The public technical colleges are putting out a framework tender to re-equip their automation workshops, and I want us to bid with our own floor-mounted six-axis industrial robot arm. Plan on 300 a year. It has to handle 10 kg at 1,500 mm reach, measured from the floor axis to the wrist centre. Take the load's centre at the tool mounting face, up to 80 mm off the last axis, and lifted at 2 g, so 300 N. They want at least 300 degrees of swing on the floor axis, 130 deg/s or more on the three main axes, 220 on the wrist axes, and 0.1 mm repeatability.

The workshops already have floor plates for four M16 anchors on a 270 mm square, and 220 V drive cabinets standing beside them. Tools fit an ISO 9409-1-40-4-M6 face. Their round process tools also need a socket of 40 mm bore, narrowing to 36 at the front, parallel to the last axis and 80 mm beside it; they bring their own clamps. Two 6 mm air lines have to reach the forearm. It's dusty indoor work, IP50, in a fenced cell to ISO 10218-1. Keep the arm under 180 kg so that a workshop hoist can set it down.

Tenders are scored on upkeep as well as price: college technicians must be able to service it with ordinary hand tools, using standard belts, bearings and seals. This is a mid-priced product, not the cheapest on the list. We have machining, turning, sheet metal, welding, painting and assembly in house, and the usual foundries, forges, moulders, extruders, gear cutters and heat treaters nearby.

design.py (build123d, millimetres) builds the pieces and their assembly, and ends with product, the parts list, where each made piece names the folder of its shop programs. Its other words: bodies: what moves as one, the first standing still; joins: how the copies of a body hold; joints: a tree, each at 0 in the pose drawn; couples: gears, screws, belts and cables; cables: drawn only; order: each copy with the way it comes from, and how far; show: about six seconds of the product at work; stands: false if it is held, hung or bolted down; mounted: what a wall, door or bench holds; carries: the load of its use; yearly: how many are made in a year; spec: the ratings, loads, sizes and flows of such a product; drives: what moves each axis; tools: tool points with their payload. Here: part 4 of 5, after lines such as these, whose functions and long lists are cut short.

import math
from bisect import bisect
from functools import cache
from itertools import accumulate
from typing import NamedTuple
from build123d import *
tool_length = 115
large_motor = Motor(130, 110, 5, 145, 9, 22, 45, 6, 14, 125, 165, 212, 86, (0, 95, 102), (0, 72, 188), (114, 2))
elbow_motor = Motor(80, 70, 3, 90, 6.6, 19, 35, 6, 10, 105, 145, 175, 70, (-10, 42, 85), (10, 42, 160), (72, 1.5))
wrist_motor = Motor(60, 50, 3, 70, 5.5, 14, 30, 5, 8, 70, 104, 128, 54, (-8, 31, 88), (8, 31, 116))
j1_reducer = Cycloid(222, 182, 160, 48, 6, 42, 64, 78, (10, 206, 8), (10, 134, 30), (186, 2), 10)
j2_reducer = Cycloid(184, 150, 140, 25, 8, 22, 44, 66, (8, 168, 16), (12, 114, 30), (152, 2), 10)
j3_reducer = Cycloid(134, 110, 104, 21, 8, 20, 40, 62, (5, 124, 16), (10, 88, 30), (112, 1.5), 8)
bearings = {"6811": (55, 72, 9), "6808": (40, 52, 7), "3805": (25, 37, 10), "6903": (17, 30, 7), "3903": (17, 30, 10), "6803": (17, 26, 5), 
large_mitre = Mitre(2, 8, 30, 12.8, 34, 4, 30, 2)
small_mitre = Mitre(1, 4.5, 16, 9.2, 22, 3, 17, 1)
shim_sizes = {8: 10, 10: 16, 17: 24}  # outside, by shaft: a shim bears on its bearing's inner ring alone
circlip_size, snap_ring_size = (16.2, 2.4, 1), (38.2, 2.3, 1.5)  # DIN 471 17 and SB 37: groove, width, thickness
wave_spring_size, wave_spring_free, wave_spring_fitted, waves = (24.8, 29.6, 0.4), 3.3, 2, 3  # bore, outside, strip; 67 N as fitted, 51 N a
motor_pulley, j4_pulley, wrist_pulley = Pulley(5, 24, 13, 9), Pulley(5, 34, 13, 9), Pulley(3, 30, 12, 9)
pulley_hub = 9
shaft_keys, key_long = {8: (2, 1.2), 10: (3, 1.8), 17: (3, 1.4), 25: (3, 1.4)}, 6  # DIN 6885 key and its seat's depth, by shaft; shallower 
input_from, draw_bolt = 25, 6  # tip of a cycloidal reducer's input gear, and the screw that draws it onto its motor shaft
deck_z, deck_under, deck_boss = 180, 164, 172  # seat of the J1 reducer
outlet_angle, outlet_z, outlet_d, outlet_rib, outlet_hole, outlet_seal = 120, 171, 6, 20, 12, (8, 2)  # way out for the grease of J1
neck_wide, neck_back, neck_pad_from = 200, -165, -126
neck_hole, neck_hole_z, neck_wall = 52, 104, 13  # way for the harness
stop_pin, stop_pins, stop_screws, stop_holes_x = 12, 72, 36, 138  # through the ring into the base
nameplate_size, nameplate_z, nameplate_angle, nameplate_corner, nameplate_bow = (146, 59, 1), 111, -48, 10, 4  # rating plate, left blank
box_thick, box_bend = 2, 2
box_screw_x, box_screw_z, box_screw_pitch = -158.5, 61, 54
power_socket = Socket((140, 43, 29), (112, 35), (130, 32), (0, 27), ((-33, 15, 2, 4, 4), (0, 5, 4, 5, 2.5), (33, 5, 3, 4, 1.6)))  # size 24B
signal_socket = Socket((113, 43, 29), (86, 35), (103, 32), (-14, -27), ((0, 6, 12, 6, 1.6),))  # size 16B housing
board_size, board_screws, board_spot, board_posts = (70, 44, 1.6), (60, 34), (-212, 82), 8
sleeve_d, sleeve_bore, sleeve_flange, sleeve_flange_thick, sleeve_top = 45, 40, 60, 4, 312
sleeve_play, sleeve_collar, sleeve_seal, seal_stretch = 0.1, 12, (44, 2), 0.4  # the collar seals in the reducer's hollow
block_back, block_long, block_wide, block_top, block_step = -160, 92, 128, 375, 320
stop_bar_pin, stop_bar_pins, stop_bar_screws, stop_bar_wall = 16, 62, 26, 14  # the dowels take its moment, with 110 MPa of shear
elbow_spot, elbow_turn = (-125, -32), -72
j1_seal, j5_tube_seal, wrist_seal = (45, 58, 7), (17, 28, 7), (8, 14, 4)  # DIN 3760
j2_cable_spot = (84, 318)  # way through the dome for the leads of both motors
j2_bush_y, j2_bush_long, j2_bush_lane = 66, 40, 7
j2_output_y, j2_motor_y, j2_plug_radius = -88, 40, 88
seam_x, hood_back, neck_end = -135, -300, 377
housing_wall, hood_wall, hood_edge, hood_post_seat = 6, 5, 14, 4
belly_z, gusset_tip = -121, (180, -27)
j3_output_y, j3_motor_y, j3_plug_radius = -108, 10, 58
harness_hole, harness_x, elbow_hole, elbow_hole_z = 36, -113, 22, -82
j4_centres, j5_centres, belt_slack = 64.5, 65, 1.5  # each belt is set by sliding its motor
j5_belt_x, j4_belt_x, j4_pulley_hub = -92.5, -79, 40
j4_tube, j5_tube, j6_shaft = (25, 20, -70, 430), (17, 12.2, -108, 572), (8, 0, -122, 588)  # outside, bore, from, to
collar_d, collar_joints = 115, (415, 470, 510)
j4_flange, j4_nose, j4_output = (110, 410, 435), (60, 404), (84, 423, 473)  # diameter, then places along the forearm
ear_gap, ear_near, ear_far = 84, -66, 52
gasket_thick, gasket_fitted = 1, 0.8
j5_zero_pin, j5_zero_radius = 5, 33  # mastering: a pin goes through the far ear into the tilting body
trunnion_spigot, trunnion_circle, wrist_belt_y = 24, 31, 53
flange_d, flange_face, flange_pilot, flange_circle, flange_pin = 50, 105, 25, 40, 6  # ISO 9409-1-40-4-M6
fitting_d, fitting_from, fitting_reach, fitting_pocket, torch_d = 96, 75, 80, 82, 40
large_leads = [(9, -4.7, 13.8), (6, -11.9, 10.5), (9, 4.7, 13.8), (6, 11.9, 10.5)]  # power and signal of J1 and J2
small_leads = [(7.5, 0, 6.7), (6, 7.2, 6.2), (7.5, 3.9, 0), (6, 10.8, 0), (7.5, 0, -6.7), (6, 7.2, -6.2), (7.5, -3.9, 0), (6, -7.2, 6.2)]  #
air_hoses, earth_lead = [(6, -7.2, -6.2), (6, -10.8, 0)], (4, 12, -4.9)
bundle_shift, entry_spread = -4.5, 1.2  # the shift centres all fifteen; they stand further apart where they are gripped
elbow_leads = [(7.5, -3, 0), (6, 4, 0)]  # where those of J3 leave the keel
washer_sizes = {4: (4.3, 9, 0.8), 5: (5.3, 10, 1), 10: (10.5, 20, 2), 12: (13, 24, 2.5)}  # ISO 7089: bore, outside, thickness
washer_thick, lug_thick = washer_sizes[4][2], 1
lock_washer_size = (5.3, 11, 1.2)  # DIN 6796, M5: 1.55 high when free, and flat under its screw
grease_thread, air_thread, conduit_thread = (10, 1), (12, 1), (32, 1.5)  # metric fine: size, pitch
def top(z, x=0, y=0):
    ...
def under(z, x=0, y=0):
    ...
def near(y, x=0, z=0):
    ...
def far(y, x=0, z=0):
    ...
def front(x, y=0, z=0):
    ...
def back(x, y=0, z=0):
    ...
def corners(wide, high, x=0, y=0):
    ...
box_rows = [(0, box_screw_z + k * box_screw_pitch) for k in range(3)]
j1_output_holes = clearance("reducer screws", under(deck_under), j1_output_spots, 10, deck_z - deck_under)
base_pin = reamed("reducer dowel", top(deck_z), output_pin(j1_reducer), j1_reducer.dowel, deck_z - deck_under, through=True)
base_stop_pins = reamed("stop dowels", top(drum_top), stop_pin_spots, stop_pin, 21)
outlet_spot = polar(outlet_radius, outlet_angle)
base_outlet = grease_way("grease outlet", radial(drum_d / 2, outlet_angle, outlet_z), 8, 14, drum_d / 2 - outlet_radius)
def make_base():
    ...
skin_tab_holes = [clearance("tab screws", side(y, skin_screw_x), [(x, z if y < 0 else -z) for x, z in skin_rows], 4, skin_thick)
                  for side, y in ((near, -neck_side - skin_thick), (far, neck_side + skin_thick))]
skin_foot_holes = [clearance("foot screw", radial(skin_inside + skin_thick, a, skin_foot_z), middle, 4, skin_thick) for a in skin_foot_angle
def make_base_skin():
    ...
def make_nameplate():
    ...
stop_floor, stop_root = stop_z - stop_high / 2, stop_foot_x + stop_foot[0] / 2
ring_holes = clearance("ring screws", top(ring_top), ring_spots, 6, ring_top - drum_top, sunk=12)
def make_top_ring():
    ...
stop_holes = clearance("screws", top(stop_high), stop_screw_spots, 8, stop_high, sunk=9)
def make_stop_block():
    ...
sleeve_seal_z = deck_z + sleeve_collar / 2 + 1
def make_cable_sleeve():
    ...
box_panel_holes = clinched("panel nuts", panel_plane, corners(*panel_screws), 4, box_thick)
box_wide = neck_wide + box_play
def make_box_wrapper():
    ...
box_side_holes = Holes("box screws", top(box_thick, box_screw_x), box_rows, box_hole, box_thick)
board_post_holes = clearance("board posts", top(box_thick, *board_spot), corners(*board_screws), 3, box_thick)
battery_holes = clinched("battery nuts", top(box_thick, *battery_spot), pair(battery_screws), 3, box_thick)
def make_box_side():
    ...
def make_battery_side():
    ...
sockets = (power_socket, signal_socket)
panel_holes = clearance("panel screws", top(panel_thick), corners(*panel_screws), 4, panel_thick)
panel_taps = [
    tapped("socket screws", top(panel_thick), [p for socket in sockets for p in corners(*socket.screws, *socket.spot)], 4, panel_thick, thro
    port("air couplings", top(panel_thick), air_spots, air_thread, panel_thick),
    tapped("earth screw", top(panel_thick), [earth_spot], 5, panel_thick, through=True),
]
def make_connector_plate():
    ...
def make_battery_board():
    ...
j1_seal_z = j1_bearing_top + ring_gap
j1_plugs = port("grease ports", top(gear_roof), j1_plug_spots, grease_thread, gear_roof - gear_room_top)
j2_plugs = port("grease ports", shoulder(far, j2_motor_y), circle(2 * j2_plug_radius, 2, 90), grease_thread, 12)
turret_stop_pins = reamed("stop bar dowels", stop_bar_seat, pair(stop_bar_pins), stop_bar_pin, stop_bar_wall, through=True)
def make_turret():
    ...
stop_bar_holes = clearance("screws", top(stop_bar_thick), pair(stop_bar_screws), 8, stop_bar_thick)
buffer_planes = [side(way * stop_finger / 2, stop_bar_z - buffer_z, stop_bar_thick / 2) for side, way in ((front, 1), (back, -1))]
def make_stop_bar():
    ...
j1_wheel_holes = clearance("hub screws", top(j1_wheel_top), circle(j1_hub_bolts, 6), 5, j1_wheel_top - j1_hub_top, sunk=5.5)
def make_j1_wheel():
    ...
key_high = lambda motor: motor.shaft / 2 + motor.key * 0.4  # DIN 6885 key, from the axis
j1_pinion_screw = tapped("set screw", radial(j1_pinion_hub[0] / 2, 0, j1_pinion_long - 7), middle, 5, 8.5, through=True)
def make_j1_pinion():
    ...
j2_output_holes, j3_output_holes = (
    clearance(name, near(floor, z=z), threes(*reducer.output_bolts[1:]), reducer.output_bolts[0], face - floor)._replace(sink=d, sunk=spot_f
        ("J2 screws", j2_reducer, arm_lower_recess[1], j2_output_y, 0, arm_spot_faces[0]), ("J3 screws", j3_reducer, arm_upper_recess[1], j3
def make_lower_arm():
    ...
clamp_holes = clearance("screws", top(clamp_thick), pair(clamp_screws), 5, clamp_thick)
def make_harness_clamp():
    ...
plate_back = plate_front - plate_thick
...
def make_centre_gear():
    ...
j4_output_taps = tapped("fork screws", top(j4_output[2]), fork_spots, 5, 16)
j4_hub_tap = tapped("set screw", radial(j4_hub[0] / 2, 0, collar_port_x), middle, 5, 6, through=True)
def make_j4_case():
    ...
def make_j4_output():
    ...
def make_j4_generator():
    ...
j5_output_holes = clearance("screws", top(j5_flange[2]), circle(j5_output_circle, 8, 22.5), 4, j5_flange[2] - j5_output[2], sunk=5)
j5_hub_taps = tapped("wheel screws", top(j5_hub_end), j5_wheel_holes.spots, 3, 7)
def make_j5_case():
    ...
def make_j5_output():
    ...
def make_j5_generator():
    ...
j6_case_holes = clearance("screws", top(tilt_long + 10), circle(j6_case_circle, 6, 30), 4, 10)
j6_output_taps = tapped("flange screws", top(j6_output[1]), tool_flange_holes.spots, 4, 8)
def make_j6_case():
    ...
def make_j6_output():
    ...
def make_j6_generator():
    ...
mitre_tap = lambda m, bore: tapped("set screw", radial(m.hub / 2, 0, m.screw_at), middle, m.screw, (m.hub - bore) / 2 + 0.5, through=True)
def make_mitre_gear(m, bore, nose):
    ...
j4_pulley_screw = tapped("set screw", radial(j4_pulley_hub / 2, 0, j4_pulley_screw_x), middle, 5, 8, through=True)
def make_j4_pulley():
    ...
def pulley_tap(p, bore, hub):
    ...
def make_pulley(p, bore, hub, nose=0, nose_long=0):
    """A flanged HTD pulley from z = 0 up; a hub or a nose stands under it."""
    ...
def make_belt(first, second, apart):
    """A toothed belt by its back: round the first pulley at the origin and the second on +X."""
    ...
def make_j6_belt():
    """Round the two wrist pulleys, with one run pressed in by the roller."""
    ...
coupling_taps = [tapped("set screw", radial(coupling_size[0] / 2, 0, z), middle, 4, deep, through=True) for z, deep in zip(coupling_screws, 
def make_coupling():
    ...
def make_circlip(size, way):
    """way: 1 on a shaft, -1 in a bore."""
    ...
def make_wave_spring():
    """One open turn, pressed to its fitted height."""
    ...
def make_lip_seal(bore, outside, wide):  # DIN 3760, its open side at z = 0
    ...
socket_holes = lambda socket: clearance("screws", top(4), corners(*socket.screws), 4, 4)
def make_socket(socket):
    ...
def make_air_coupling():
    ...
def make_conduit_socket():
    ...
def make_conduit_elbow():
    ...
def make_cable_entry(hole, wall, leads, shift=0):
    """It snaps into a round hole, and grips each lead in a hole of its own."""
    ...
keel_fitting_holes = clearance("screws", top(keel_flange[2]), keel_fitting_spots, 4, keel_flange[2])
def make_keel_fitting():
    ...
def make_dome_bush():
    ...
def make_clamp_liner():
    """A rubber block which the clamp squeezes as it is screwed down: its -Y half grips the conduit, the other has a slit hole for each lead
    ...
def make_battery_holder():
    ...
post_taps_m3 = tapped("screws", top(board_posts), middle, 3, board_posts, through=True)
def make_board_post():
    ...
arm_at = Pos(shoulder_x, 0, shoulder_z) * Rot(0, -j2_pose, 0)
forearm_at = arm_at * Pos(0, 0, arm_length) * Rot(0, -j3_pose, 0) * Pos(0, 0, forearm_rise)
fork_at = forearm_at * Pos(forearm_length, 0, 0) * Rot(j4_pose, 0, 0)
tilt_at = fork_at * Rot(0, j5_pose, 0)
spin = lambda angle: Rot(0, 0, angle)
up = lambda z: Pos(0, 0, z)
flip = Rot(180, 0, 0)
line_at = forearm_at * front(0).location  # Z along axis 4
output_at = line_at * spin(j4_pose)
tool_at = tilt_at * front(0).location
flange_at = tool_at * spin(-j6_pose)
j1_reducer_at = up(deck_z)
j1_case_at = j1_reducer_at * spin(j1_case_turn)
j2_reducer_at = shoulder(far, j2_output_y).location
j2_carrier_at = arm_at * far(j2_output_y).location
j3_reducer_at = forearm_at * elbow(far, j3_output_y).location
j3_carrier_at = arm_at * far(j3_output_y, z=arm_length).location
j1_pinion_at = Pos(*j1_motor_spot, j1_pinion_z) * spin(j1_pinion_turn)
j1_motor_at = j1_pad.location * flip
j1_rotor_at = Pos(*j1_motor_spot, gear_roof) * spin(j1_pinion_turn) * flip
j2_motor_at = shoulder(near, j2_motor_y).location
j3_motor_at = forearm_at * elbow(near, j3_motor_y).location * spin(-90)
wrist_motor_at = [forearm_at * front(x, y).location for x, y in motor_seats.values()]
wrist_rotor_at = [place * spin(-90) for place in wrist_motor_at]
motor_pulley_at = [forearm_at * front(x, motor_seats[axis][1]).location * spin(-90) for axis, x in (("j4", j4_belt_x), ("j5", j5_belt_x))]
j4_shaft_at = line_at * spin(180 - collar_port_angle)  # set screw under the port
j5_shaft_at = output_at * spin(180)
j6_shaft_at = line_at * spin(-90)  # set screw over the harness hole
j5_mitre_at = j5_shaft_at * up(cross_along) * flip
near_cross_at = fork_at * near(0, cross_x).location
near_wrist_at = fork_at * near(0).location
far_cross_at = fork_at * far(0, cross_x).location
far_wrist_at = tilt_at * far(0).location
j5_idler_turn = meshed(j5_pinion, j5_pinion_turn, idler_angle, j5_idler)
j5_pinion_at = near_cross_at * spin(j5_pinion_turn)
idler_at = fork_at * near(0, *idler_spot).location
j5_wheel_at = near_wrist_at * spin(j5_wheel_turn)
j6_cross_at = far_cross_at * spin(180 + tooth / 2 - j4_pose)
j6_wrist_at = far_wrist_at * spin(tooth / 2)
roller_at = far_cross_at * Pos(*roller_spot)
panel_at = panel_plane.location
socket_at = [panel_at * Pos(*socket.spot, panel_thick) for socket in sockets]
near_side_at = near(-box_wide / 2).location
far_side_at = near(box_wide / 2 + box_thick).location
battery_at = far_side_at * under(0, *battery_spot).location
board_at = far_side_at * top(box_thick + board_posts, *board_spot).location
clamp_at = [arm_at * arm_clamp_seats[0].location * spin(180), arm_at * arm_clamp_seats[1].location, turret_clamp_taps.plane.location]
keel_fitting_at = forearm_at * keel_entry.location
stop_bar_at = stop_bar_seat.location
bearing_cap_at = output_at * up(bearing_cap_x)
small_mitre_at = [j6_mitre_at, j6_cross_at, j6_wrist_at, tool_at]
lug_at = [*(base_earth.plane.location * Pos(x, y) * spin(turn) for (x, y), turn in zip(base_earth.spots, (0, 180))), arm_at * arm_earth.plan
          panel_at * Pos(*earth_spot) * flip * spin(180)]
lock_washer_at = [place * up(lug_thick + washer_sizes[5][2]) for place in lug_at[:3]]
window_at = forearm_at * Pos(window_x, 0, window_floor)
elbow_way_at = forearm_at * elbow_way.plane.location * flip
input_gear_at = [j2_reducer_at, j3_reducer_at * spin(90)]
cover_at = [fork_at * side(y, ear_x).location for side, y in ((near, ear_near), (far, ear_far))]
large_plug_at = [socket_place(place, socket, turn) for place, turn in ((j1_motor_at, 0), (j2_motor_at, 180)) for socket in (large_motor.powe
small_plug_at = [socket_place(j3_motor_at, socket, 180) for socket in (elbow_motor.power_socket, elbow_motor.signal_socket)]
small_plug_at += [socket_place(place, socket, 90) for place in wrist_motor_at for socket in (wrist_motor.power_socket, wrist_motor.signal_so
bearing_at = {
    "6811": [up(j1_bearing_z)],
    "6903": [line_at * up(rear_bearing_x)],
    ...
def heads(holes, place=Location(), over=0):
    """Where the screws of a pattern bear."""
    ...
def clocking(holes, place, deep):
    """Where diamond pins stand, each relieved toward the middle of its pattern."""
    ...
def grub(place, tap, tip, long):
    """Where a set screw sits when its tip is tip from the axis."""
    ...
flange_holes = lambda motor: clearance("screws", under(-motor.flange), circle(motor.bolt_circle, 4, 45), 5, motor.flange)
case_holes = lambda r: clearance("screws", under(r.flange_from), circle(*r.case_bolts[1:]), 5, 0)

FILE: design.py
on_washer = lambda holes, size: heads(holes, arm_at, washer_sizes[size][2])
cap, button, grub_screw = "ISO4762", "ISO7380", "ISO4026"

# standard, size, length, places; the earth screws are locked by spring washers or a lock nut, all others by medium thread locker, and the plugs take sealant
screws = {
    "Skin screw": (button, 4, 8, [place for holes in (*skin_tab_holes, *skin_foot_holes) for place in heads(holes)]),
    "Ring screw": (cap, 6, 30, heads(ring_holes)),
    "Stop block screw": (cap, 8, 35, heads(stop_holes, up(stop_floor))),
    "Stop bar screw": (cap, 8, 30, heads(stop_bar_holes, stop_bar_at)),
    "Outlet plug": (grub_screw, 8, 8, heads(base_outlet, over=-4)),
    "Box screw": (button, 4, 8, heads(box_side_holes, near_side_at) + [far(box_wide / 2 + box_thick, box_screw_x, z).location for _, z in box_rows]),
    "Panel screw": (button, 4, 10, heads(panel_holes, panel_at)),
    "Socket screw": (cap, 4, 8, [p for socket, place in zip(sockets, socket_at) for p in heads(socket_holes(socket), place)]),
    "Earth screw": (cap, 5, 16, heads(panel_taps[2], panel_at)),
    "Bonding screw": (cap, 5, 12, [place * up(lock_washer_size[2]) for place in lock_washer_at]),
    "Battery screw": (button, 3, 8, [battery_at * Pos(x, y, 3) for x, y in battery_holes.spots]),
    "Board post screw": (button, 3, 5, [place * flip for place in heads(board_post_holes, far_side_at, -box_thick)]),
    "Board screw": (button, 3, 5, [board_at * Pos(x, y, board_size[2]) for x, y in corners(*board_screws)]),
    "J1 output screw": (cap, 10, 35, heads(j1_output_holes)),
    "J1 case screw": (cap, 10, 40, heads(case_holes(j1_reducer), j1_case_at)),
    "J1 wheel screw": (cap, 5, 16, heads(j1_wheel_holes)),
    "J1 pinion screw": (grub_screw, 5, 5, [grub(j1_pinion_at, j1_pinion_screw, key_high(large_motor), 5)]),
    "Large motor screw": (cap, 8, 25, [p for place in (j1_motor_at, j2_motor_at) for p in heads(flange_holes(large_motor), place)]),
    "J2 case screw": (cap, 8, 35, heads(case_holes(j2_reducer), j2_reducer_at)),
    "Draw bolt": (cap, draw_bolt, 70, [p for place in input_gear_at for p in heads(draw_bolt_hole, place)]),
    "J2 output screw": (cap, 12, 40, on_washer(j2_output_holes, 12)),
    "J3 output screw": (cap, 10, 40, on_washer(j3_output_holes, 10)),
    "Clamp screw": (cap, 5, 10, [p for place in clamp_at for p in heads(clamp_holes, place)]),
    "J3 case screw": (cap, 5, 30, heads(case_holes(j3_reducer), j3_reducer_at)),
    "J3 motor screw": (cap, 6, 20, heads(flange_holes(elbow_motor), j3_motor_at)),
    "Plate screw": (cap, 6, 16, heads(plate_holes, forearm_at)),
    "Post screw": (cap, 5, 20, heads(plate_post_holes, forearm_at)),
    "Hood screw": (cap, 5, 16, heads(hood_holes, forearm_at)),
    "Belt cover screw": (button, 4, 10, heads(window_holes, window_at * up(gasket_fitted))),
    "Keel screw": (button, 6, 6, heads(keel_tap, forearm_at)),
    "Keel fitting screw": (cap, 4, 12, heads(keel_fitting_holes, keel_fitting_at)),
    "Wrist motor screw": (cap, 4, 16, [p for place in wrist_motor_at[:2] for p in heads(flange_holes(wrist_motor), place, washer_thick)]),
    "Bell screw": (cap, 5, 65, heads(flange_holes(wrist_motor), wrist_motor_at[2])),
    "Conduit box screw": (cap, 4, 60, heads(side_box_holes, forearm_at)),
    "Conduit plate screw": (cap, 4, 16, heads(side_tail_holes, forearm_at)),
    "Collar screw": (cap, 6, 30, heads(rear_collar_holes, line_at)),
    "Port plug": (grub_screw, 8, 8, [place for hole in collar_ports for place in heads(hole, line_at, -1)]),

    "J4 case screw": (cap, 4, 50, heads(mid_collar_holes, line_at)),
    "J4 tube screw": (grub_screw, 5, 5, [grub(j4_shaft_at, tap, key_top(j4_tube[0]), 5) for tap in (j4_pulley_screw, j4_hub_tap)]),
    "Motor pulley screw": (grub_screw, 4, 4, [grub(place, pulley_tap(motor_pulley, wrist_motor.shaft, pulley_hub), key_high(wrist_motor), 4) for place in motor_pulley_at]),
    "Coupling screw": (grub_screw, 4, 4, [grub(j6_shaft_at, tap, tip, 4) for tap, tip in zip(coupling_taps, (key_high(wrist_motor), key_top(j6_shaft[0])))]),
    "J5 pulley screw": (grub_screw, 4, 6, [grub(j5_shaft_at * up(j5_belt_x + motor_pulley.wide) * flip, pulley_tap(motor_pulley, j5_tube[0], 0), key_top(j5_tube[0]), 6)]),
    "Large mitre screw": (grub_screw, 4, 5, [grub(place, mitre_tap(large_mitre, d), key_top(d), 5) for place, d in ((j5_mitre_at, j5_tube[0]), (j5_pinion_at, cross_bearing[0]))]),
    "Small mitre screw": (grub_screw, 3, 3, [grub(place, mitre_tap(small_mitre, 8), key_top(8), 3) for place in small_mitre_at]),
    "Wrist pulley screw": (grub_screw, 3, 6, [grub(place * up(wrist_belt_y), pulley_tap(wrist_pulley, 8, 0), key_top(8), 6) for place in (j6_cross_at, j6_wrist_at)]),  # ends below the tooth gaps, clear of the belt
    "Bearing cap screw": (button, 3, 8, heads(bearing_cap_holes, bearing_cap_at)),
    "Fork screw": (cap, 5, 90, heads(fork_holes, fork_at)),
    "Wrist grease plug": (grub_screw, 6, 6, [p for holes, place in ((fork_ports, fork_at), (tilt_ports, tilt_at)) for hole in holes for p in heads(hole, place, -1)]),
    "Cross sleeve screw": (cap, 3, 12, heads(cross_sleeve_holes, near_cross_at)),
    "Trunnion screw": (cap, 3, 16, heads(trunnion_holes, far_cross_at) + heads(trunnion_holes, far_wrist_at)),
    "J5 case screw": (cap, 3, 22, heads(input_cap_holes, near_wrist_at)),
    "J5 output screw": (cap, 4, 35, heads(j5_output_holes, tilt_at * near(0).location)),
    "J5 wheel screw": (cap, 3, 12, heads(j5_wheel_holes, j5_wheel_at)),
    "Idler screw": (button, 4, 8, [idler_at * up(idler_seat + small_bearing[2] + washer_thick)]),
    "Eccentric screw": (cap, 4, 12, heads(eccentric_holes[0], roller_at)),
    "Cover screw": (cap, 3, 10, [p for place in cover_at for p in heads(cover_holes, place * up(gasket_fitted))]),
    "J6 case screw": (cap, 4, 20, heads(j6_case_holes, tool_at * spin(30))),
    "Flange screw": (cap, 4, 10, heads(tool_flange_holes, flange_at)),
    "Fitting screw": (cap, 6, 16, heads(fitting_holes, flange_at)),
    "Tool ring screw": (cap, 5, 16, heads(tool_ring_holes, flange_at * Pos(0, fitting_reach, tool_length))),
}


# ISO 2338, m6: diameter, length, the piece that it is driven into, places
dowels = {
    "Stop dowel": (stop_pin, 50, "Base-1", heads(base_stop_pins, over=-20)),
    "Stop bar dowel": (stop_bar_pin, 32, "Turret-1", heads(turret_stop_pins, over=-12)),
    "Plate dowel": (5, 16, "Forearm housing-1", heads(plate_pins, forearm_at, -9)[:1]),
    "Hood dowel": (5, 20, "Forearm housing-1", heads(housing_hood_pins, forearm_at, -10)),
}
# Where a close pilot or a round dowel centres a piece, a diamond pin clocks it, and leaves the distance between the two free.
diamond_pins = {
    "J1 dowel": (j1_reducer.dowel, 24, "Base-1", clocking(base_pin, Location(), 12)),
    "J2 dowel": (j2_reducer.dowel, 24, "J2 reducer carrier-1", clocking(carrier_pin(j2_reducer), j2_carrier_at, 12)),
    "J3 dowel": (j3_reducer.dowel, 20, "J3 reducer carrier-1", clocking(carrier_pin(j3_reducer), j3_carrier_at, 10)),
    "Plate diamond pin": (5, 16, "Forearm housing-1", clocking(plate_pins, forearm_at, 8)[1:]),
    "Collar dowel": (6, 20, "Forearm housing-1", clocking(collar_pin, forearm_at, 10)),
    "Fork dowel": (5, 16, "Front collar-1", [output_at * side(z, *fork_pin_spot[0]).location * up(-8) for side, z in ((under, j4_output[2]), (top, collar_joints[2]))]),
    "J5 dowel": (4, 12, "Tilting body-1", clocking(tilt_pin, tilt_at, 6)),
    "Flange dowel": (5, 12, "Tool flange-1", clocking(j6_pin, flange_at, 6)),
    "Tool pin": (flange_pin, 12, "Tool flange-1", clocking(tool_pin, flange_at, 7)),
}
pins = dowels | diamond_pins
keys = {  # size, places
    "Small key": (2, [place * seat.plane.location for place, seats in ((j6_shaft_at, j6_shaft_keys), (j6_cross_at, wrist_shaft_keys), (j6_wrist_at, wrist_shaft_keys), (tool_at, wrist_shaft_keys[:1])) for seat in seats]),
    "Large key": (3, [place * seat.plane.location for place, seats in ((j4_shaft_at, j4_tube_keys), (j5_shaft_at, j5_tube_keys), (j5_pinion_at, [j5_pinion_key])) for seat in seats]),
}


def pinned(name):
    d, long, _, places = pins[name]
    pin = make_diamond_pin(d, long) if name in diamond_pins else make_round(0, ((d, long),), (), d / 10)
    return [place * pin for place in places]


def keyed(name):
    size, places = keys[name]
    return [place * make_key(size) for place in places]


def fitted(name):
    standard, size, long, places = screws[name]
    screw = {cap: make_cap_screw, button: make_button_screw, grub_screw: make_set_screw}[standard](size, long)
    return [place * screw for place in places]


def rings(name, outer):
    return [place * make_bearing_ring(name, outer) for place in bearing_at[name]]


def sealed(place, seal, z):
    return place * up(z - 0.39 * seal[1]) * make_o_ring(*seal)


large_motor_at = (j1_motor_at, j2_motor_at)

if __name__ == "__main__":
    assembly = Compound(children=[
        Location() * make_base(),  # Base-1
        Location() * make_base_skin(),  # Base skin-1
        spin(nameplate_angle) * up(nameplate_z) * make_nameplate(),  # Nameplate-1
        Location() * make_top_ring(),  # Top ring-1
        up(stop_floor) * make_stop_block(),  # Stop block-1
        stop_bar_at * make_stop_bar(),  # Stop bar-1
        *[stop_bar_at * plane.location * make_buffer() for plane in buffer_planes],  # Stop buffer
        sealed(Pos(*outlet_spot), outlet_seal, deck_z),  # Outlet O-ring-1
        Location() * make_cable_sleeve(),  # Cable sleeve-1
        *[plane.location * make_sleeve_bush() for plane in (under(deck_under), top(sleeve_top))],  # Sleeve bush
        up(sleeve_seal_z) * make_o_ring(sleeve_seal[0] + seal_stretch, sleeve_seal[1]),  # Sleeve O-ring-1
        front(neck_back, z=neck_hole_z).location * spin(90) * make_cable_entry(neck_hole, neck_wall, (*large_leads, *small_leads, *air_hoses, earth_lead), bundle_shift),  # Base grommet-1
        Location() * make_box_wrapper(),  # Box wrapper-1
        near_side_at * make_box_side(),  # Box side-1
        far_side_at * make_battery_side(),  # Battery side-1
        panel_at * make_connector_plate(),  # Connector plate-1
        *[place * flip * make_clinch_nut(4) for place in heads(box_panel_holes, over=-box_thick)],  # Panel nut
        *[place * make_clinch_nut(3) for place in heads(battery_holes, far_side_at)],  # Battery nut
        socket_at[0] * make_socket(power_socket),  # Power socket-1
        socket_at[1] * make_socket(signal_socket),  # Signal socket-1
        *[place * make_earth_lug() for place in lug_at],  # Earth lug
        *[place * up(lug_thick) * make_washer(5) for place in lug_at[:3]],  # Earth washer
        *[place * make_flat_ring(*lock_washer_size) for place in lock_washer_at],  # Lock washer
        lug_at[3] * up(lug_thick) * make_lock_nut(),  # Earth nut-1
        *[place * make_air_coupling() for place in heads(panel_taps[1], panel_at) + heads(side_box_work[2], forearm_at)],  # Air coupling
        battery_at * make_battery_holder(),  # Battery holder-1
        *[place * make_board_post() for place in heads(board_post_holes, far_side_at)],  # Board post
        board_at * make_battery_board(),  # Battery board-1
        j1_reducer_at * make_cycloid_carrier(j1_reducer),  # J1 reducer carrier-1
        j1_case_at * make_cycloid_case(j1_reducer),  # J1 reducer case-1
        j1_reducer_at * make_centre_gear(),  # J1 reducer centre gear-1
        sealed(j1_reducer_at, j1_reducer.seal, j1_reducer.flange_to),  # J1 O-ring-1
        Location() * make_j1_wheel(),  # J1 wheel-1
        j1_pinion_at * make_j1_pinion(),  # J1 pinion-1
        up(j1_seal_z) * make_lip_seal(*j1_seal),  # Sleeve seal-1
        Location() * make_turret(),  # Turret-1
        far(j2_bush_y, *j2_cable_spot).location * make_dome_bush(),  # Dome grommet-1
        Pos(*elbow_spot, block_top - 1) * spin(elbow_turn) * make_conduit_elbow(),  # Conduit elbow-1
        *[place * make_grease_plug() for place in heads(j1_plugs) + heads(j2_plugs) + heads(j3_plugs, forearm_at)],  # Grease plug
        *[place * make_motor_stator(large_motor) for place in large_motor_at],  # Large motor stator
        *[place * make_motor_rotor(large_motor) for place in (j1_rotor_at, j2_motor_at)],  # Large motor rotor
        *[place * make_motor_brake(large_motor) for place in large_motor_at],  # Large motor brake
        *[place * make_motor_encoder(large_motor) for place in large_motor_at],  # Large motor encoder
        *[place * make_elbow_plug() for place in large_plug_at],  # Large motor plug
        *[sealed(place, large_motor.seal, 0) for place in large_motor_at],  # Large motor O-ring
        j2_reducer_at * make_cycloid_case(j2_reducer),  # J2 reducer case-1
        j2_carrier_at * make_cycloid_carrier(j2_reducer),  # J2 reducer carrier-1
        input_gear_at[0] * make_input_gear(j2_reducer, large_motor, j2_motor_y - j2_output_y),  # J2 reducer input gear-1
        sealed(j2_reducer_at, j2_reducer.seal, j2_reducer.flange_to),  # J2 O-ring-1
        arm_at * make_lower_arm(),  # Lower arm-1
        *[place * make_washer(12) for place in heads(j2_output_holes, arm_at)],  # J2 washer
        *[place * make_washer(10) for place in heads(j3_output_holes, arm_at)],  # J3 washer
        *[place * make_harness_clamp() for place in clamp_at],  # Harness clamp
        *[place * make_clamp_liner() for place in clamp_at],  # Clamp liner
        j3_reducer_at * make_cycloid_case(j3_reducer),  # J3 reducer case-1
        j3_carrier_at * make_cycloid_carrier(j3_reducer),  # J3 reducer carrier-1
        input_gear_at[1] * make_input_gear(j3_reducer, elbow_motor, j3_motor_y - j3_output_y),  # J3 reducer input gear-1
        sealed(j3_reducer_at, j3_reducer.seal, j3_reducer.flange_to),  # J3 O-ring-1
        forearm_at * make_forearm_housing(),  # Forearm housing-1
        j3_motor_at * make_motor_stator(elbow_motor),  # Elbow motor stator-1
        j3_motor_at * make_motor_rotor(elbow_motor),  # Elbow motor rotor-1
        j3_motor_at * make_motor_brake(elbow_motor),  # Elbow motor brake-1
        j3_motor_at * make_motor_encoder(elbow_motor),  # Elbow motor encoder-1
        *[place * make_small_plug() for place in small_plug_at[:2]],  # Elbow motor plug
        sealed(j3_motor_at, elbow_motor.seal, 0),  # Elbow motor O-ring-1
        forearm_at * top(belly_z, harness_x).location * make_cable_entry(harness_hole, housing_wall, (*small_leads, *air_hoses)),  # Grommet-1
        keel_fitting_at * make_keel_fitting(),  # Keel fitting-1
        elbow_way_at * make_cable_entry(elbow_hole, housing_wall, elbow_leads),  # Elbow grommet-1
        window_at * make_belt_cover_gasket(),  # Belt cover gasket-1
        window_at * up(gasket_fitted) * make_belt_cover(),  # Belt cover-1
        forearm_at * front(seam_x).location * make_hood_gasket(),  # Hood gasket-1
        forearm_at * make_motor_hood(),  # Motor hood-1
        forearm_at * make_conduit_box(),  # Conduit box-1
        forearm_at * near(side_box_top, box_x).location * make_conduit_socket(),  # Conduit socket-1
        forearm_at * make_motor_plate(),  # Motor plate-1
        forearm_at * make_motor_bell(),  # Motor bell-1
        *[forearm_at * back(plate_back, y, z).location * make_hood_post() for y, z in post_spots],  # Hood post
        *[place * make_motor_stator(wrist_motor) for place in wrist_motor_at],  # Wrist motor stator
        *[place * make_motor_rotor(wrist_motor) for place in wrist_rotor_at],  # Wrist motor rotor
        *[place * make_motor_brake(wrist_motor) for place in wrist_motor_at],  # Wrist motor brake
        *[place * make_motor_encoder(wrist_motor) for place in wrist_motor_at],  # Wrist motor encoder
        *[place * make_small_plug() for place in small_plug_at[2:]],  # Wrist motor plug
        *[place * up(-washer_thick) * make_washer() for place in screws["Wrist motor screw"][3]],  # Motor washer
        *[place * make_pulley(motor_pulley, wrist_motor.shaft, pulley_hub) for place in motor_pulley_at],  # Motor pulley
        j4_shaft_at * make_j4_pulley(),  # J4 pulley-1
        j5_shaft_at * up(j5_belt_x + motor_pulley.wide) * flip * make_pulley(motor_pulley, j5_tube[0], 0, 19.5, j4_belt_x - j5_belt_x - motor_pulley.wide),  # J5 pulley-1
        line_at * up(j4_belt_x) * make_belt(j4_pulley, motor_pulley, j4_centres),  # J4 belt-1
        line_at * up(j5_belt_x) * spin(180) * make_belt(motor_pulley, motor_pulley, j5_centres),  # J5 belt-1
        j6_shaft_at * make_coupling(),  # Coupling-1
        j4_shaft_at * make_j4_tube(),  # J4 tube-1
        j5_shaft_at * make_j5_tube(),  # J5 tube-1
        j6_shaft_at * make_j6_shaft(),  # J6 shaft-1
        *[j5_shaft_at * up(x) * make_circlip(circlip_size, 1) for x in circlip_x],  # Circlip
        line_at * up(bell_nose) * make_wave_spring(),  # Wave spring-1
        line_at * make_rear_collar(),  # Rear collar-1
        line_at * make_reducer_collar(),  # Reducer collar-1
        output_at * make_front_collar(),  # Front collar-1
        bearing_cap_at * make_bearing_cap(),  # Bearing cap-1
        output_at * under(nose_seal_x + j5_tube_seal[2]).location * make_lip_seal(*j5_tube_seal),  # J5 tube seal-1
        line_at * make_j4_case(),  # J4 reducer case-1
        output_at * make_j4_output(),  # J4 reducer output-1
        j4_shaft_at * make_j4_generator(),  # J4 wave generator-1
        fork_at * make_wrist_fork(),  # Wrist fork-1
        *[place * make_cover_gasket() for place in cover_at],  # Cover gasket
        *[place * up(gasket_fitted) * make_wrist_cover() for place in cover_at],  # Wrist cover
        j5_mitre_at * make_mitre_gear(large_mitre, j5_tube[0], 20.4),  # J5 driving mitre-1
        j5_pinion_at * make_mitre_gear(large_mitre, cross_bearing[0], large_mitre.nose),  # J5 driven mitre-1
        *[place * make_mitre_gear(small_mitre, 8, small_mitre.nose) for place in small_mitre_at],  # J6 mitre
        j5_mitre_at * up(large_mitre.mounting) * make_shim_pack(large_mitre, j5_tube[0]),  # J5 driving shim-1
        j5_pinion_at * up(large_mitre.mounting) * make_shim_pack(large_mitre, cross_bearing[0]),  # J5 driven shim-1
        *[place * up(small_mitre.mounting) * make_shim_pack(small_mitre, 8) for place in small_mitre_at],  # J6 shim
        near_cross_at * make_cross_sleeve(),  # Cross sleeve-1
        j5_pinion_at * make_j5_pinion_shaft(),  # J5 pinion shaft-1
        idler_at * spin(j5_idler_turn) * make_j5_idler(),  # J5 idler-1
        idler_at * make_idler_pin(),  # Idler pin-1
        idler_at * up(idler_seat + small_bearing[2]) * make_washer(),  # Idler washer-1
        j5_wheel_at * make_j5_wheel(),  # J5 wheel-1
        near_wrist_at * make_j5_case(),  # J5 reducer case-1
        tilt_at * near(0).location * make_j5_output(),  # J5 reducer output-1
        j5_wheel_at * make_j5_generator(),  # J5 wave generator-1
        near_wrist_at * make_j5_input_cap(),  # J5 input cap-1
        near_wrist_at * up(snap_ring_z) * make_circlip(snap_ring_size, -1),  # Snap ring-1
        *[place * make_trunnion_sleeve() for place in (far_cross_at, far_wrist_at)],  # Trunnion sleeve
        *[place * up(wrist_seal_z) * make_lip_seal(*wrist_seal) for place in (far_cross_at, far_wrist_at)],  # Wrist shaft seal
        heads(j5_zero_hole, fork_at)[0] * make_round(-6, ((j5_zero_pin + 0.3, 0), (j5_zero_pin + 3, 1)), (), 0.3),  # Mastering plug-1
        *[place * make_wrist_shaft() for place in (j6_cross_at, j6_wrist_at)],  # Wrist shaft
        *[place * up(wrist_belt_y) * make_pulley(wrist_pulley, 8, 0, 10, wrist_belt_y - ear_far) for place in (j6_cross_at, j6_wrist_at)],  # Wrist pulley
        far_cross_at * up(wrist_belt_y) * make_j6_belt(),  # J6 belt-1
        roller_at * make_belt_eccentric(),  # Belt eccentric-1
        tilt_at * make_tilting_body(),  # Tilting body-1
        tool_at * spin(30) * make_j6_case(),  # J6 reducer case-1
        flange_at * make_j6_output(),  # J6 reducer output-1
        tool_at * make_j6_generator(),  # J6 wave generator-1
        flange_at * make_tool_flange(),  # Tool flange-1
        flange_at * make_tool_fitting(),  # Tool fitting-1
        flange_at * Pos(0, fitting_reach, tool_length) * make_tool_ring(),  # Tool ring-1
        *rings("6811", False),  # Bearing 6811 inner
        *rings("6811", True),  # Bearing 6811 outer
        *rings("6903", False),  # Bearing 6903 inner
        *rings("6903", True),  # Bearing 6903 outer
        *rings("3903", False),  # Bearing 3903 inner
        *rings("3903", True),  # Bearing 3903 outer
        *rings("3805", False),  # Bearing 3805 inner
        *rings("3805", True),  # Bearing 3805 outer
        *rings("6803", False),  # Bearing 6803 inner
        *rings("6803", True),  # Bearing 6803 outer
        *rings("MR148", False),  # Bearing MR148 inner
        *rings("MR148", True),  # Bearing MR148 outer
        *rings("MR128", False),  # Bearing MR128 inner
        *rings("MR128", True),  # Bearing MR128 outer
        *rings("6900", False),  # Bearing 6900 inner
        *rings("6900", True),  # Bearing 6900 outer
        *rings("688", False),  # Bearing 688 inner
        *rings("688", True),  # Bearing 688 outer
        *rings("6808", False),  # Bearing 6808 inner
        *rings("6808", True),  # Bearing 6808 outer
        *pinned("Stop dowel"),  # Stop dowel
        *pinned("Stop bar dowel"),  # Stop bar dowel
        *pinned("J1 dowel"),  # J1 dowel
        *pinned("J2 dowel"),  # J2 dowel
        *pinned("J3 dowel"),  # J3 dowel
        *pinned("Plate dowel"),  # Plate dowel
        *pinned("Plate diamond pin"),  # Plate diamond pin
        *pinned("Hood dowel"),  # Hood dowel
        *pinned("Collar dowel"),  # Collar dowel
        *pinned("Fork dowel"),  # Fork dowel
        *pinned("J5 dowel"),  # J5 dowel
        *pinned("Flange dowel"),  # Flange dowel
        *pinned("Tool pin"),  # Tool pin
        *keyed("Small key"),  # Small key
        *keyed("Large key"),  # Large key
        *fitted("Skin screw"),  # Skin screw
        *fitted("Ring screw"),  # Ring screw
        *fitted("Stop block screw"),  # Stop block screw
        *fitted("Stop bar screw"),  # Stop bar screw
        *fitted("Outlet plug"),  # Outlet plug
        *fitted("Box screw"),  # Box screw
        *fitted("Panel screw"),  # Panel screw
        *fitted("Socket screw"),  # Socket screw
        *fitted("Earth screw"),  # Earth screw
        *fitted("Bonding screw"),  # Bonding screw
        *fitted("Battery screw"),  # Battery screw
        *fitted("Board post screw"),  # Board post screw
        *fitted("Board screw"),  # Board screw
        *fitted("J1 output screw"),  # J1 output screw
        *fitted("J1 case screw"),  # J1 case screw
        *fitted("J1 wheel screw"),  # J1 wheel screw
        *fitted("J1 pinion screw"),  # J1 pinion screw
        *fitted("Large motor screw"),  # Large motor screw
        *fitted("J2 case screw"),  # J2 case screw
        *fitted("Draw bolt"),  # Draw bolt
        *fitted("J2 output screw"),  # J2 output screw
        *fitted("J3 output screw"),  # J3 output screw
        *fitted("Clamp screw"),  # Clamp screw
        *fitted("J3 case screw"),  # J3 case screw
        *fitted("J3 motor screw"),  # J3 motor screw
        *fitted("Plate screw"),  # Plate screw
        *fitted("Post screw"),  # Post screw
        *fitted("Hood screw"),  # Hood screw
        *fitted("Belt cover screw"),  # Belt cover screw
        *fitted("Keel screw"),  # Keel screw
        *fitted("Keel fitting screw"),  # Keel fitting screw
        *fitted("Wrist motor screw"),  # Wrist motor screw
        *fitted("Bell screw"),  # Bell screw
        *fitted("Conduit box screw"),  # Conduit box screw
        *fitted("Conduit plate screw"),  # Conduit plate screw
        *fitted("Collar screw"),  # Collar screw
        *fitted("Port plug"),  # Port plug
        *fitted("J4 case screw"),  # J4 case screw
        *fitted("J4 tube screw"),  # J4 tube screw
        *fitted("Motor pulley screw"),  # Motor pulley screw
        *fitted("Coupling screw"),  # Coupling screw
        *fitted("J5 pulley screw"),  # J5 pulley screw
        *fitted("Large mitre screw"),  # Large mitre screw
        *fitted("Small mitre screw"),  # Small mitre screw
        *fitted("Wrist pulley screw"),  # Wrist pulley screw
        *fitted("Bearing cap screw"),  # Bearing cap screw
        *fitted("Fork screw"),  # Fork screw
        *fitted("Wrist grease plug"),  # Wrist grease plug
        *fitted("Cross sleeve screw"),  # Cross sleeve screw
        *fitted("Trunnion screw"),  # Trunnion screw
        *fitted("J5 case screw"),  # J5 case screw
        *fitted("J5 output screw"),  # J5 output screw
        *fitted("J5 wheel screw"),  # J5 wheel screw
        *fitted("Idler screw"),  # Idler screw
        *fitted("Eccentric screw"),  # Eccentric screw
        *fitted("Cover screw"),  # Cover screw
        *fitted("J6 case screw"),  # J6 case screw
        *fitted("Flange screw"),  # Flange screw
        *fitted("Fitting screw"),  # Fitting screw
        *fitted("Tool ring screw"),  # Tool ring screw
    ])

# ================================================================ product
def spot(place, x=0, y=0, z=0):
    return [round(v, 3) for v in (place * Pos(x, y, z)).position]


def way(place, x=0, y=0, z=1):
    return [round(v, 5) for v in ((place * Pos(x, y, z)).position - place.position).normalized()]


def some(name, first, last=0):
    return [f"{name}-{k}" for k in range(first, (last or first) + 1)]


def every(*names):
    counts = {name: len(row[-1]) for name, row in (screws | pins).items()}
    return [copy for name in names for copy in some(name, 1, counts.get(name, 1))]


def bearing(name, *numbers, ring=("inner", "outer")):
    return [f"Bearing {name} {which}-{k}" for k in numbers for which in ring]


def inner(name, *numbers):
    return bearing(name, *numbers, ring=["inner"])


def outer(name, *numbers):
    return bearing(name, *numbers, ring=["outer"])


def motor_case(size, k):
    return [f"{size} motor {part}-{k}" for part in ("stator", "brake", "encoder")] + some(f"{size} motor plug", 2 * k - 1, 2 * k)


def motor_unit(size, k):
    return motor_case(size, k) + [f"{size} motor rotor-{k}"]


red, pale, white, blue = "#e60f0f paint", "#d9dbe6 paint", "#f2f2f2 paint", "#0c10e6 paint"

# The A356 castings come from the foundry heat-treated to T6; the cork is nitrile-bonded and the foam closed-cell EPDM
# The spur gears are hobbed from heat-treated steel and induction-hardened, which keeps their teeth true without a gear grinder
# The cycloidal reducers run in EP grease NLGI 00; the wrist's three gear rooms are a third full of EP grease NLGI 1
made = {
    "Base": ("cast iron", red), "Base skin": ("steel DC01", "#8e8e90 paint"), "Nameplate": ("aluminium 5052-H32", "#b81c1c paint"),
    "Top ring": ("aluminium A356", pale), "Stop block": ("alloy steel 42CrMo4", "zinc steel"), "Cable sleeve": ("steel C45", "steel"),
    "Box wrapper": ("steel DC01", red), "Box side": ("steel DC01", red), "Battery side": ("steel DC01", red),
    "Connector plate": ("mild steel S235", "zinc steel"), "Battery board": ("FR4", "green plastic"),
    "J1 wheel": ("alloy steel 42CrMo4", "steel"), "J1 pinion": ("alloy steel 42CrMo4", "steel"),
    "Turret": ("ductile iron", red), "Lower arm": ("aluminium A356", red), "Harness clamp": ("steel DC01", "zinc steel"),
    "Forearm housing": ("aluminium A356", red), "Motor hood": ("aluminium A356", red), "Conduit box": ("aluminium 6061-T6", red),
    "Motor plate": ("aluminium 6061-T6", "aluminium"), "Motor bell": ("aluminium 6061-T6", "aluminium"), "Hood post": ("aluminium 6061-T6", "aluminium"),
    "J4 tube": ("alloy steel 42CrMo4", "steel"), "J5 tube": ("alloy steel 42CrMo4", "steel"),
    "J6 shaft": ("alloy steel 42CrMo4", "steel"),
    "Rear collar": ("aluminium 6061-T6", white), "Reducer collar": ("aluminium 6061-T6", blue), "Front collar": ("aluminium 6061-T6", white),
    "Wrist fork": ("aluminium A356", red), "Wrist cover": ("aluminium A356", red), "Cover gasket": ("cork", "black rubber"),
    "Cross sleeve": ("aluminium 7075-T6", "aluminium"), "J5 pinion shaft": ("alloy steel 42CrMo4", "steel"),
    "J5 idler": ("alloy steel 42CrMo4", "steel"), "J5 wheel": ("alloy steel 42CrMo4", "steel"), "Idler pin": ("alloy steel 42CrMo4", "steel"),
    "Trunnion sleeve": ("alloy steel 42CrMo4", "steel"), "Wrist shaft": ("alloy steel 42CrMo4", "steel"),
    "Tilting body": ("aluminium A356", pale), "Tool flange": ("alloy steel 42CrMo4", "blackened steel"),
    "Tool fitting": ("aluminium 6061-T6", white), "Tool ring": ("aluminium 6061-T6", white),
    "Hood gasket": ("foam", "black rubber"), "Belt eccentric": ("alloy steel 42CrMo4", "steel"),
    "Belt cover": ("aluminium 5052-H32", red), "Belt cover gasket": ("cork", "black rubber"),
    "Stop bar": ("mild steel S235", red), "Bearing cap": ("steel DC01", "zinc steel"), "J5 input cap": ("aluminium 7075-T6", "aluminium"),
}


def unit(name, finish, parts, **more):
    """The parts of one bought unit: grams, or grams and tapped holes."""
    return {piece: {"bought": name, "finish": finish, "material": "steel", "grams": (rest if isinstance(rest, tuple) else (rest,))[0],
                    **({"threads": threads(*rest[1:])} if isinstance(rest, tuple) else {}), **more} for piece, rest in parts.items()}


def servo(size, name, finish, grams):
    return unit(name, finish, {f"{size} motor {part}": g for part, g in zip(("stator", "rotor", "brake", "encoder", "plug"), grams)})


rubber = lambda name: {"bought": name, "material": "rubber NBR", "finish": "black rubber"}
o_ring = lambda seal: rubber("ORING {}x{}".format(*seal))
spring_steel = lambda name, **more: {"bought": name, "material": "spring steel", "finish": "blackened steel", **more}
shim_pack = lambda m, bore: {"bought": f"pack of shim rings {bore} x {shim_sizes[bore]}, {m.shim} thick as drawn, made up in steps of 0.05", "material": "steel", "finish": "steel"}
red_steel = {"material": "steel", "finish": red}
painted_over = ("J2 output screw", "J3 output screw", "Box screw", "Keel screw", "Hood screw", "Belt cover screw", "Conduit box screw", "Conduit plate screw", "Cover screw")
bought = {
    **servo("Large", "AC servo motor 130 frame, 220 V 2 kW 6.4 N m 3000 rpm, with short keyed and tapped shaft 22 x 45, oil seal, 24 V brake, 17-bit absolute encoder and angle plugs", "#aeb0c8 paint", (4600, (1900, shaft_tap(large_motor)), 1300, 400, 120)),
    **servo("Elbow", "AC servo motor 80 frame, 220 V 1 kW 3.2 N m 3000 rpm, with keyed and tapped shaft, oil seal, 24 V brake, 17-bit absolute encoder and plugs", "#3a3a40 paint", (1900, (750, shaft_tap(elbow_motor)), 650, 160, 5)),
    **servo("Wrist", "AC servo motor 60 frame, 220 V 200 W 0.64 N m 3000 rpm, with 24 V brake, 17-bit absolute encoder and plugs", "#3a3a40 paint", (650, 280, 330, 70, 5)),
    **unit("hollow cycloidal reducer size 50C, 32.54:1, 490 N m, with main bearings and seals", "steel",
           {"J1 reducer case": 5600, "J1 reducer carrier": (8300, carrier_taps(j1_reducer)), "J1 reducer centre gear": (700, j1_hub_taps)}),
    **unit("cycloidal reducer size 60N, 121:1, 600 N m, with main bearings and seals", "steel",
           {"J2 reducer case": 2300, "J2 reducer carrier": (6100, carrier_taps(j2_reducer)), "J2 reducer input gear": 500}),
    **unit("cycloidal reducer size 25N, 81:1, 245 N m, with main bearings and seals", "steel",
           {"J3 reducer case": 950, "J3 reducer carrier": (2850, carrier_taps(j3_reducer)), "J3 reducer input gear": 330}),
    **unit("hollow strain wave reducer size 25, 50:1, 39 N m, with crossed-roller bearing and seals", "steel",
           {"J4 reducer case": 800, "J4 reducer output": (1050, j4_output_taps), "J4 wave generator": (400, j4_hub_tap)}),
    **unit("strain wave reducer size 20, full-length simple unit with solid hub, 50:1, 25 N m, 56 N m peak, with crossed-roller bearing and seals", "steel",
           {"J5 reducer case": 150, "J5 reducer output": 560, "J5 wave generator": (170, j5_hub_taps)}),
    **unit("strain wave reducer size 17 with input shaft, 50:1, 16 N m, with crossed-roller bearing and seals", "steel",
           {"J6 reducer case": 480, "J6 reducer output": (200, j6_output_taps), "J6 wave generator": 120}),
    **unit("mitre gear m2 z20, hardened, bore 17 with keyway", "steel", {"J5 driving mitre": (90, mitre_tap(large_mitre, j5_tube[0]))}),
    **unit("mitre gear m2 z20, hardened, bore 10 with keyway", "steel", {"J5 driven mitre": (110, mitre_tap(large_mitre, cross_bearing[0]))}),
    **unit("mitre gear m1 z20, hardened, bore 8 with keyway", "steel", {"J6 mitre": (18, mitre_tap(small_mitre, 8))}),
    **unit("timing pulley HTD 5M z24, bore 14 with keyway", "aluminium", {"Motor pulley": (45, pulley_tap(motor_pulley, wrist_motor.shaft, pulley_hub))}, material="aluminium"),
    **unit("timing pulley HTD 5M z34 with hub, bored to order: 25 with keyway, and a bearing seat", "aluminium", {"J4 pulley": (75, j4_pulley_screw)}, material="aluminium"),
    **unit("timing pulley HTD 5M z24, bore 17 with keyway", "aluminium", {"J5 pulley": (30, pulley_tap(motor_pulley, j5_tube[0], 0))}, material="aluminium"),
    **unit("timing pulley HTD 3M z30, bore 8 with keyway", "aluminium", {"Wrist pulley": (18, pulley_tap(wrist_pulley, 8, 0))}, material="aluminium"),
    **unit("metal bellows coupling 25 x 32, 2 N m, 0.5 of axial give, bores 14 and 8 with keyways", "aluminium", {"Coupling": (30, *coupling_taps)}, material="aluminium"),
    "J4 belt": rubber("timing belt HTD 275-5M-9"), "J5 belt": rubber("timing belt HTD 250-5M-9"), "J6 belt": rubber("timing belt HTD 276-3M-9"),
    "J1 O-ring": o_ring(j1_reducer.seal), "J2 O-ring": o_ring(j2_reducer.seal), "J3 O-ring": o_ring(j3_reducer.seal),
    "Large motor O-ring": o_ring(large_motor.seal), "Elbow motor O-ring": o_ring(elbow_motor.seal), "Sleeve O-ring": o_ring(sleeve_seal), "Outlet O-ring": o_ring(outlet_seal),
    **{name: rubber("radial shaft seal DIN 3760 {} {} x {} x {}".format(form, *size)) for name, form, size in (("Sleeve seal", "AS", j1_seal), ("J5 tube seal", "A", j5_tube_seal), ("Wrist shaft seal", "A", wrist_seal))},
    "Stop buffer": {"bought": "stop buffer 20 x 20, polyurethane 90 Shore A, with M6 x 10 stud", "material": "TPU", "finish": "black rubber", "grams": 12, "threads": stud(6, 1, 10)},
    "Sleeve bush": {"bought": "bell-mouthed end bush for a 40 bore", "material": "PA6", "finish": "black plastic"},
    "Clamp liner": rubber("split insert 44 x 42 for a saddle clamp, for conduit NW 29 and 12 leads, with strain relief"), "Mastering plug": rubber("blanking plug for a 5 hole"),
    "Grommet": rubber("split cable entry grommet for a 36 hole, 10 leads, with strain relief"), "Dome grommet": rubber("split cable bush for a 36 hole, 4 leads"),
    "Elbow grommet": rubber("split cable entry grommet for a 22 hole, 2 leads, with strain relief"),
    "Base grommet": rubber("split cable entry grommet for a 52 hole, 15 leads, with strain relief"),
    "Grease plug": {"bought": "screw plug DIN 908 M10 x 1 with sealing ring", "finish": "zinc steel", "material": "steel", "threads": stud(*grease_thread, 8)},
    "Keel fitting": {"bought": "split flanged conduit fitting NW 29, swivelling, with flared mouth", "material": "PA6", "finish": "black plastic"},
    "Circlip": spring_steel("circlip DIN 471 17 x 1", flexible=True), "Snap ring": spring_steel("snap ring for a bore, SB 37 x 1.5", flexible=True),
    "Wave spring": spring_steel(f"wave spring for a 30 bore, 0.4 thick, {waves} waves, FREE {wave_spring_free}, 67 N at {wave_spring_fitted}", flexible=True),
    "Lock washer": spring_steel("conical spring washer DIN 6796 M5, zinc-flake coated", finish="zinc steel"), "Earth washer": {"bought": "ISO7089 M5"},
    "J5 driving shim": shim_pack(large_mitre, j5_tube[0]), "J5 driven shim": shim_pack(large_mitre, cross_bearing[0]), "J6 shim": shim_pack(small_mitre, 8),
    "Idler washer": {"bought": "ISO7089 M4"}, "Motor washer": {"bought": "ISO7089 M4"},
    "J2 washer": {"bought": "ISO7089 M12", **red_steel}, "J3 washer": {"bought": "ISO7089 M10", **red_steel},
    "Panel nut": {"bought": "CLINCH M4"}, "Battery nut": {"bought": "CLINCH M3"}, "Earth nut": {"bought": "ISO7040 M5"},
    "Earth lug": {"bought": "ring terminal DIN 46234 M5, 4 to 6 mm2, tinned", "finish": "zinc steel", "material": "copper"},
    "Power socket": {"bought": "heavy-duty modular connector size 24B, 500 V, 8 pins 40 A, 20 pins 16 A, 12 pins 10 A and two earth terminals, keyed", "finish": "grey paint", "material": "aluminium", "grams": 360},
    "Signal socket": {"bought": "heavy-duty connector size 16B, 72 pins, 250 V 10 A, keyed", "finish": "grey paint", "material": "aluminium", "grams": 230},
    "Air coupling": {"bought": "bulkhead push-in coupling for 6 mm hose, M12 x 1", "finish": "#c81414 plastic", "material": "brass", "threads": stud(*air_thread, 14)},
    "Conduit socket": {"bought": "straight conduit fitting M32 x 1.5 with sealing membrane", "finish": "#e60f0f plastic", "material": "PA6", "threads": stud(*conduit_thread, 11)},
    "Conduit elbow": {"bought": "conduit elbow fitting M32 x 1.5 with sealing membrane", "finish": "#c9cbd8 plastic", "material": "PA6", "threads": stud(*conduit_thread, 11)},
    "Battery holder": {"bought": "panel battery drawer with lithium thionyl primary cell ER14505, 3.6 V", "finish": "black plastic", "material": "ABS", "grams": 55},
    "Board post": {"bought": "hexagon spacer M3 x 8, tapped through", "finish": "brass", "material": "brass", "threads": threads(post_taps_m3)},
    **{f"Bearing {name} {ring}": {"bought": f"BEARING {name}"} if name in ("6903", "6803", "6900", "688") else
       {"bought": "double-row angular-contact " * name.startswith("3") + "ball bearing {}-2RS, {} x {} x {}".format(name, *size), "finish": "steel", "material": "steel"}
       for name, size in bearings.items() for ring in ("inner", "outer")},
    **{name: {"bought": f"{standard} M{size}x{long}", **(red_steel if name in painted_over else {})} for name, (standard, size, long, _) in screws.items()},
    **{name: {"bought": f"ISO2338 {d}x{long}"} for name, (d, long, *_) in dowels.items()},
    **{name: {"bought": f"diamond dowel pin {d} x {long}, hardened and ground, shank p6, head f6", "finish": "steel", "material": "steel"} for name, (d, long, *_) in diamond_pins.items()},
    **{name: {"bought": f"parallel key DIN 6885 A {size} x {size} x {key_long}", "finish": "steel", "material": "steel"} for name, (size, _) in keys.items()},
}

bodies = {
    "base": ["Base-1"],
    "turret": [*every("Turret", "J1 reducer case", "J1 O-ring", "Sleeve seal", "Conduit elbow", "J1 case screw", "Large motor screw", "J2 reducer case", "J2 O-ring", "J2 case screw"),
               *some("Grease plug", 1, 4), *motor_case("Large", 1), *motor_case("Large", 2), *some("Large motor O-ring", 1, 2), *outer("6811", 1),
               *every("Stop bar", "Stop bar dowel", "Stop bar screw"), *some("Stop buffer", 1, 2), "Dome grommet-1", "Harness clamp-3", "Clamp liner-3", *some("Clamp screw", 5, 6)],
    "j1 wheel": [*every("J1 reducer centre gear", "J1 wheel", "J1 wheel screw"), *inner("6811", 1)],
    "j1 rotor": every("Large motor rotor", "J1 pinion", "J1 pinion screw"),
    "j2 rotor": ["Large motor rotor-2", "J2 reducer input gear-1", "Draw bolt-1"],
    "lower arm": [*every("Lower arm", "J2 reducer carrier", "J3 reducer carrier", "J2 output screw", "J3 output screw", "J2 dowel", "J3 dowel"), *some("J2 washer", 1, 9), *some("J3 washer", 1, 9),
                  *some("Harness clamp", 1, 2), *some("Clamp liner", 1, 2), *some("Clamp screw", 1, 4), "Earth lug-3", "Earth washer-3", "Lock washer-3", "Bonding screw-3"],
    "j3 rotor": ["Elbow motor rotor-1", "J3 reducer input gear-1", "Draw bolt-2"],
    "forearm": [*every("Forearm housing", "J3 reducer case", "J3 O-ring", "J3 case screw", "Elbow motor O-ring", "J3 motor screw", "Grommet", "Hood gasket", "Motor hood", "Conduit box", "Conduit socket",
                       "Motor plate", "Motor bell", "Plate screw", "Post screw", "Hood screw", "Wrist motor screw", "Bell screw", "Conduit box screw", "Conduit plate screw",
                       "Rear collar", "Reducer collar", "J4 reducer case", "Collar screw", "Port plug", "J4 case screw", "J4 belt", "J5 belt",
                       "Wave spring", "Keel fitting", "Keel fitting screw", "Elbow grommet", "Keel screw", "Belt cover", "Belt cover gasket", "Belt cover screw", "Plate dowel", "Plate diamond pin", "Hood dowel", "Collar dowel"),
                *some("Grease plug", 5, 6), *some("Air coupling", 3, 4), *some("Hood post", 1, 4), *some("Motor washer", 1, 8),
                *motor_case("Elbow", 1), *(c for k in (1, 2, 3) for c in motor_case("Wrist", k)), *outer("6903", 1)],
    "j4 rotor": ["Wrist motor rotor-1", "Motor pulley-1", "Motor pulley screw-1"],
    "j4 shaft": [*every("J4 pulley", "J4 tube", "J4 wave generator", "J4 tube screw"), *some("Large key", 1, 2), *outer("6803", 1)],
    "j5 rotor": ["Wrist motor rotor-2", "Motor pulley-2", "Motor pulley screw-2"],
    "j5 shaft": [*every("J5 tube", "J5 pulley", "J5 pulley screw", "J5 driving mitre", "J5 driving shim"), "Large mitre screw-1", *some("Large key", 3, 4), *some("Circlip", 1, 2),
                 *inner("6903", 1), *inner("3903", 2), *inner("6803", 1), *outer("MR148", 1, 2), *outer("MR128", 1)],
    "j6 shaft": ["Wrist motor rotor-3", *every("Coupling", "Coupling screw", "J6 shaft", "J6 mitre", "J6 shim"), "Small mitre screw-1", *some("Small key", 1, 2), *inner("MR148", 1, 2), *inner("MR128", 1)],
    "fork": [*every("Wrist fork", "Front collar", "J4 reducer output", "Fork screw", "Cross sleeve", "Cross sleeve screw", "Idler pin", "Idler washer", "Idler screw", "J5 reducer case", "J5 case screw",
                    "Trunnion sleeve", "Cover screw", "J6 belt", "Belt eccentric", "Eccentric screw", "Fork dowel", "J5 tube seal", "Wrist shaft seal", "Mastering plug",
                    "Bearing cap", "Bearing cap screw", "J5 input cap", "Snap ring"),
             *some("Wrist grease plug", 1, 2), *some("Trunnion screw", 1, 4), *some("Wrist cover", 1, 2), *some("Cover gasket", 1, 2),
             *outer("3903", 2), *outer("3805", 1), *outer("6900", 1, 2), *outer("688", 1, 2), *inner("688", 5), *outer("6808", 1), *inner("3903", 1)],
    "j6 roller": outer("3903", 1),
    "j5 pinion": [*every("J5 pinion shaft", "J5 driven mitre", "J5 driven shim"), "Large mitre screw-2", "Large key-5", *inner("6900", 1, 2)],
    "j5 idler": ["J5 idler-1", *outer("688", 5)],
    "j5 wheel": [*every("J5 wheel", "J5 wave generator", "J5 wheel screw"), *inner("3805", 1)],
    "j6 cross shaft": ["Wrist shaft-1", "J6 mitre-2", "J6 shim-2", "Small mitre screw-2", "Wrist pulley-1", "Wrist pulley screw-1", *some("Small key", 3, 4), *inner("688", 1, 2)],
    "j6 wrist shaft": ["Wrist shaft-2", "J6 mitre-3", "J6 shim-3", "Small mitre screw-3", "Wrist pulley-2", "Wrist pulley screw-2", *some("Small key", 5, 6), *inner("688", 3, 4)],
    "tilt": [*every("Tilting body", "J5 reducer output", "J5 output screw", "J6 reducer case", "J6 case screw", "J5 dowel"), "Trunnion sleeve-2", "Wrist shaft seal-2",
             *some("Wrist grease plug", 3, 4), *some("Trunnion screw", 5, 8), *outer("688", 3, 4), *inner("6808", 1)],
    "j6 generator": ["J6 wave generator-1", "J6 mitre-4", "J6 shim-4", "Small mitre screw-4", "Small key-7"],
    "flange": every("J6 reducer output", "Tool flange", "Flange screw", "Flange dowel", "Tool pin", "Tool fitting", "Fitting screw", "Tool ring", "Tool ring screw"),
}


def hinge(name, on, moves, place, z=0, limits=None, pose=0):
    return {"name": name, "type": "hinge", "on": on, "moves": moves, "at": spot(place, z=z), "axis": way(place), **({"range": [v - pose for v in limits]} if limits else {})}
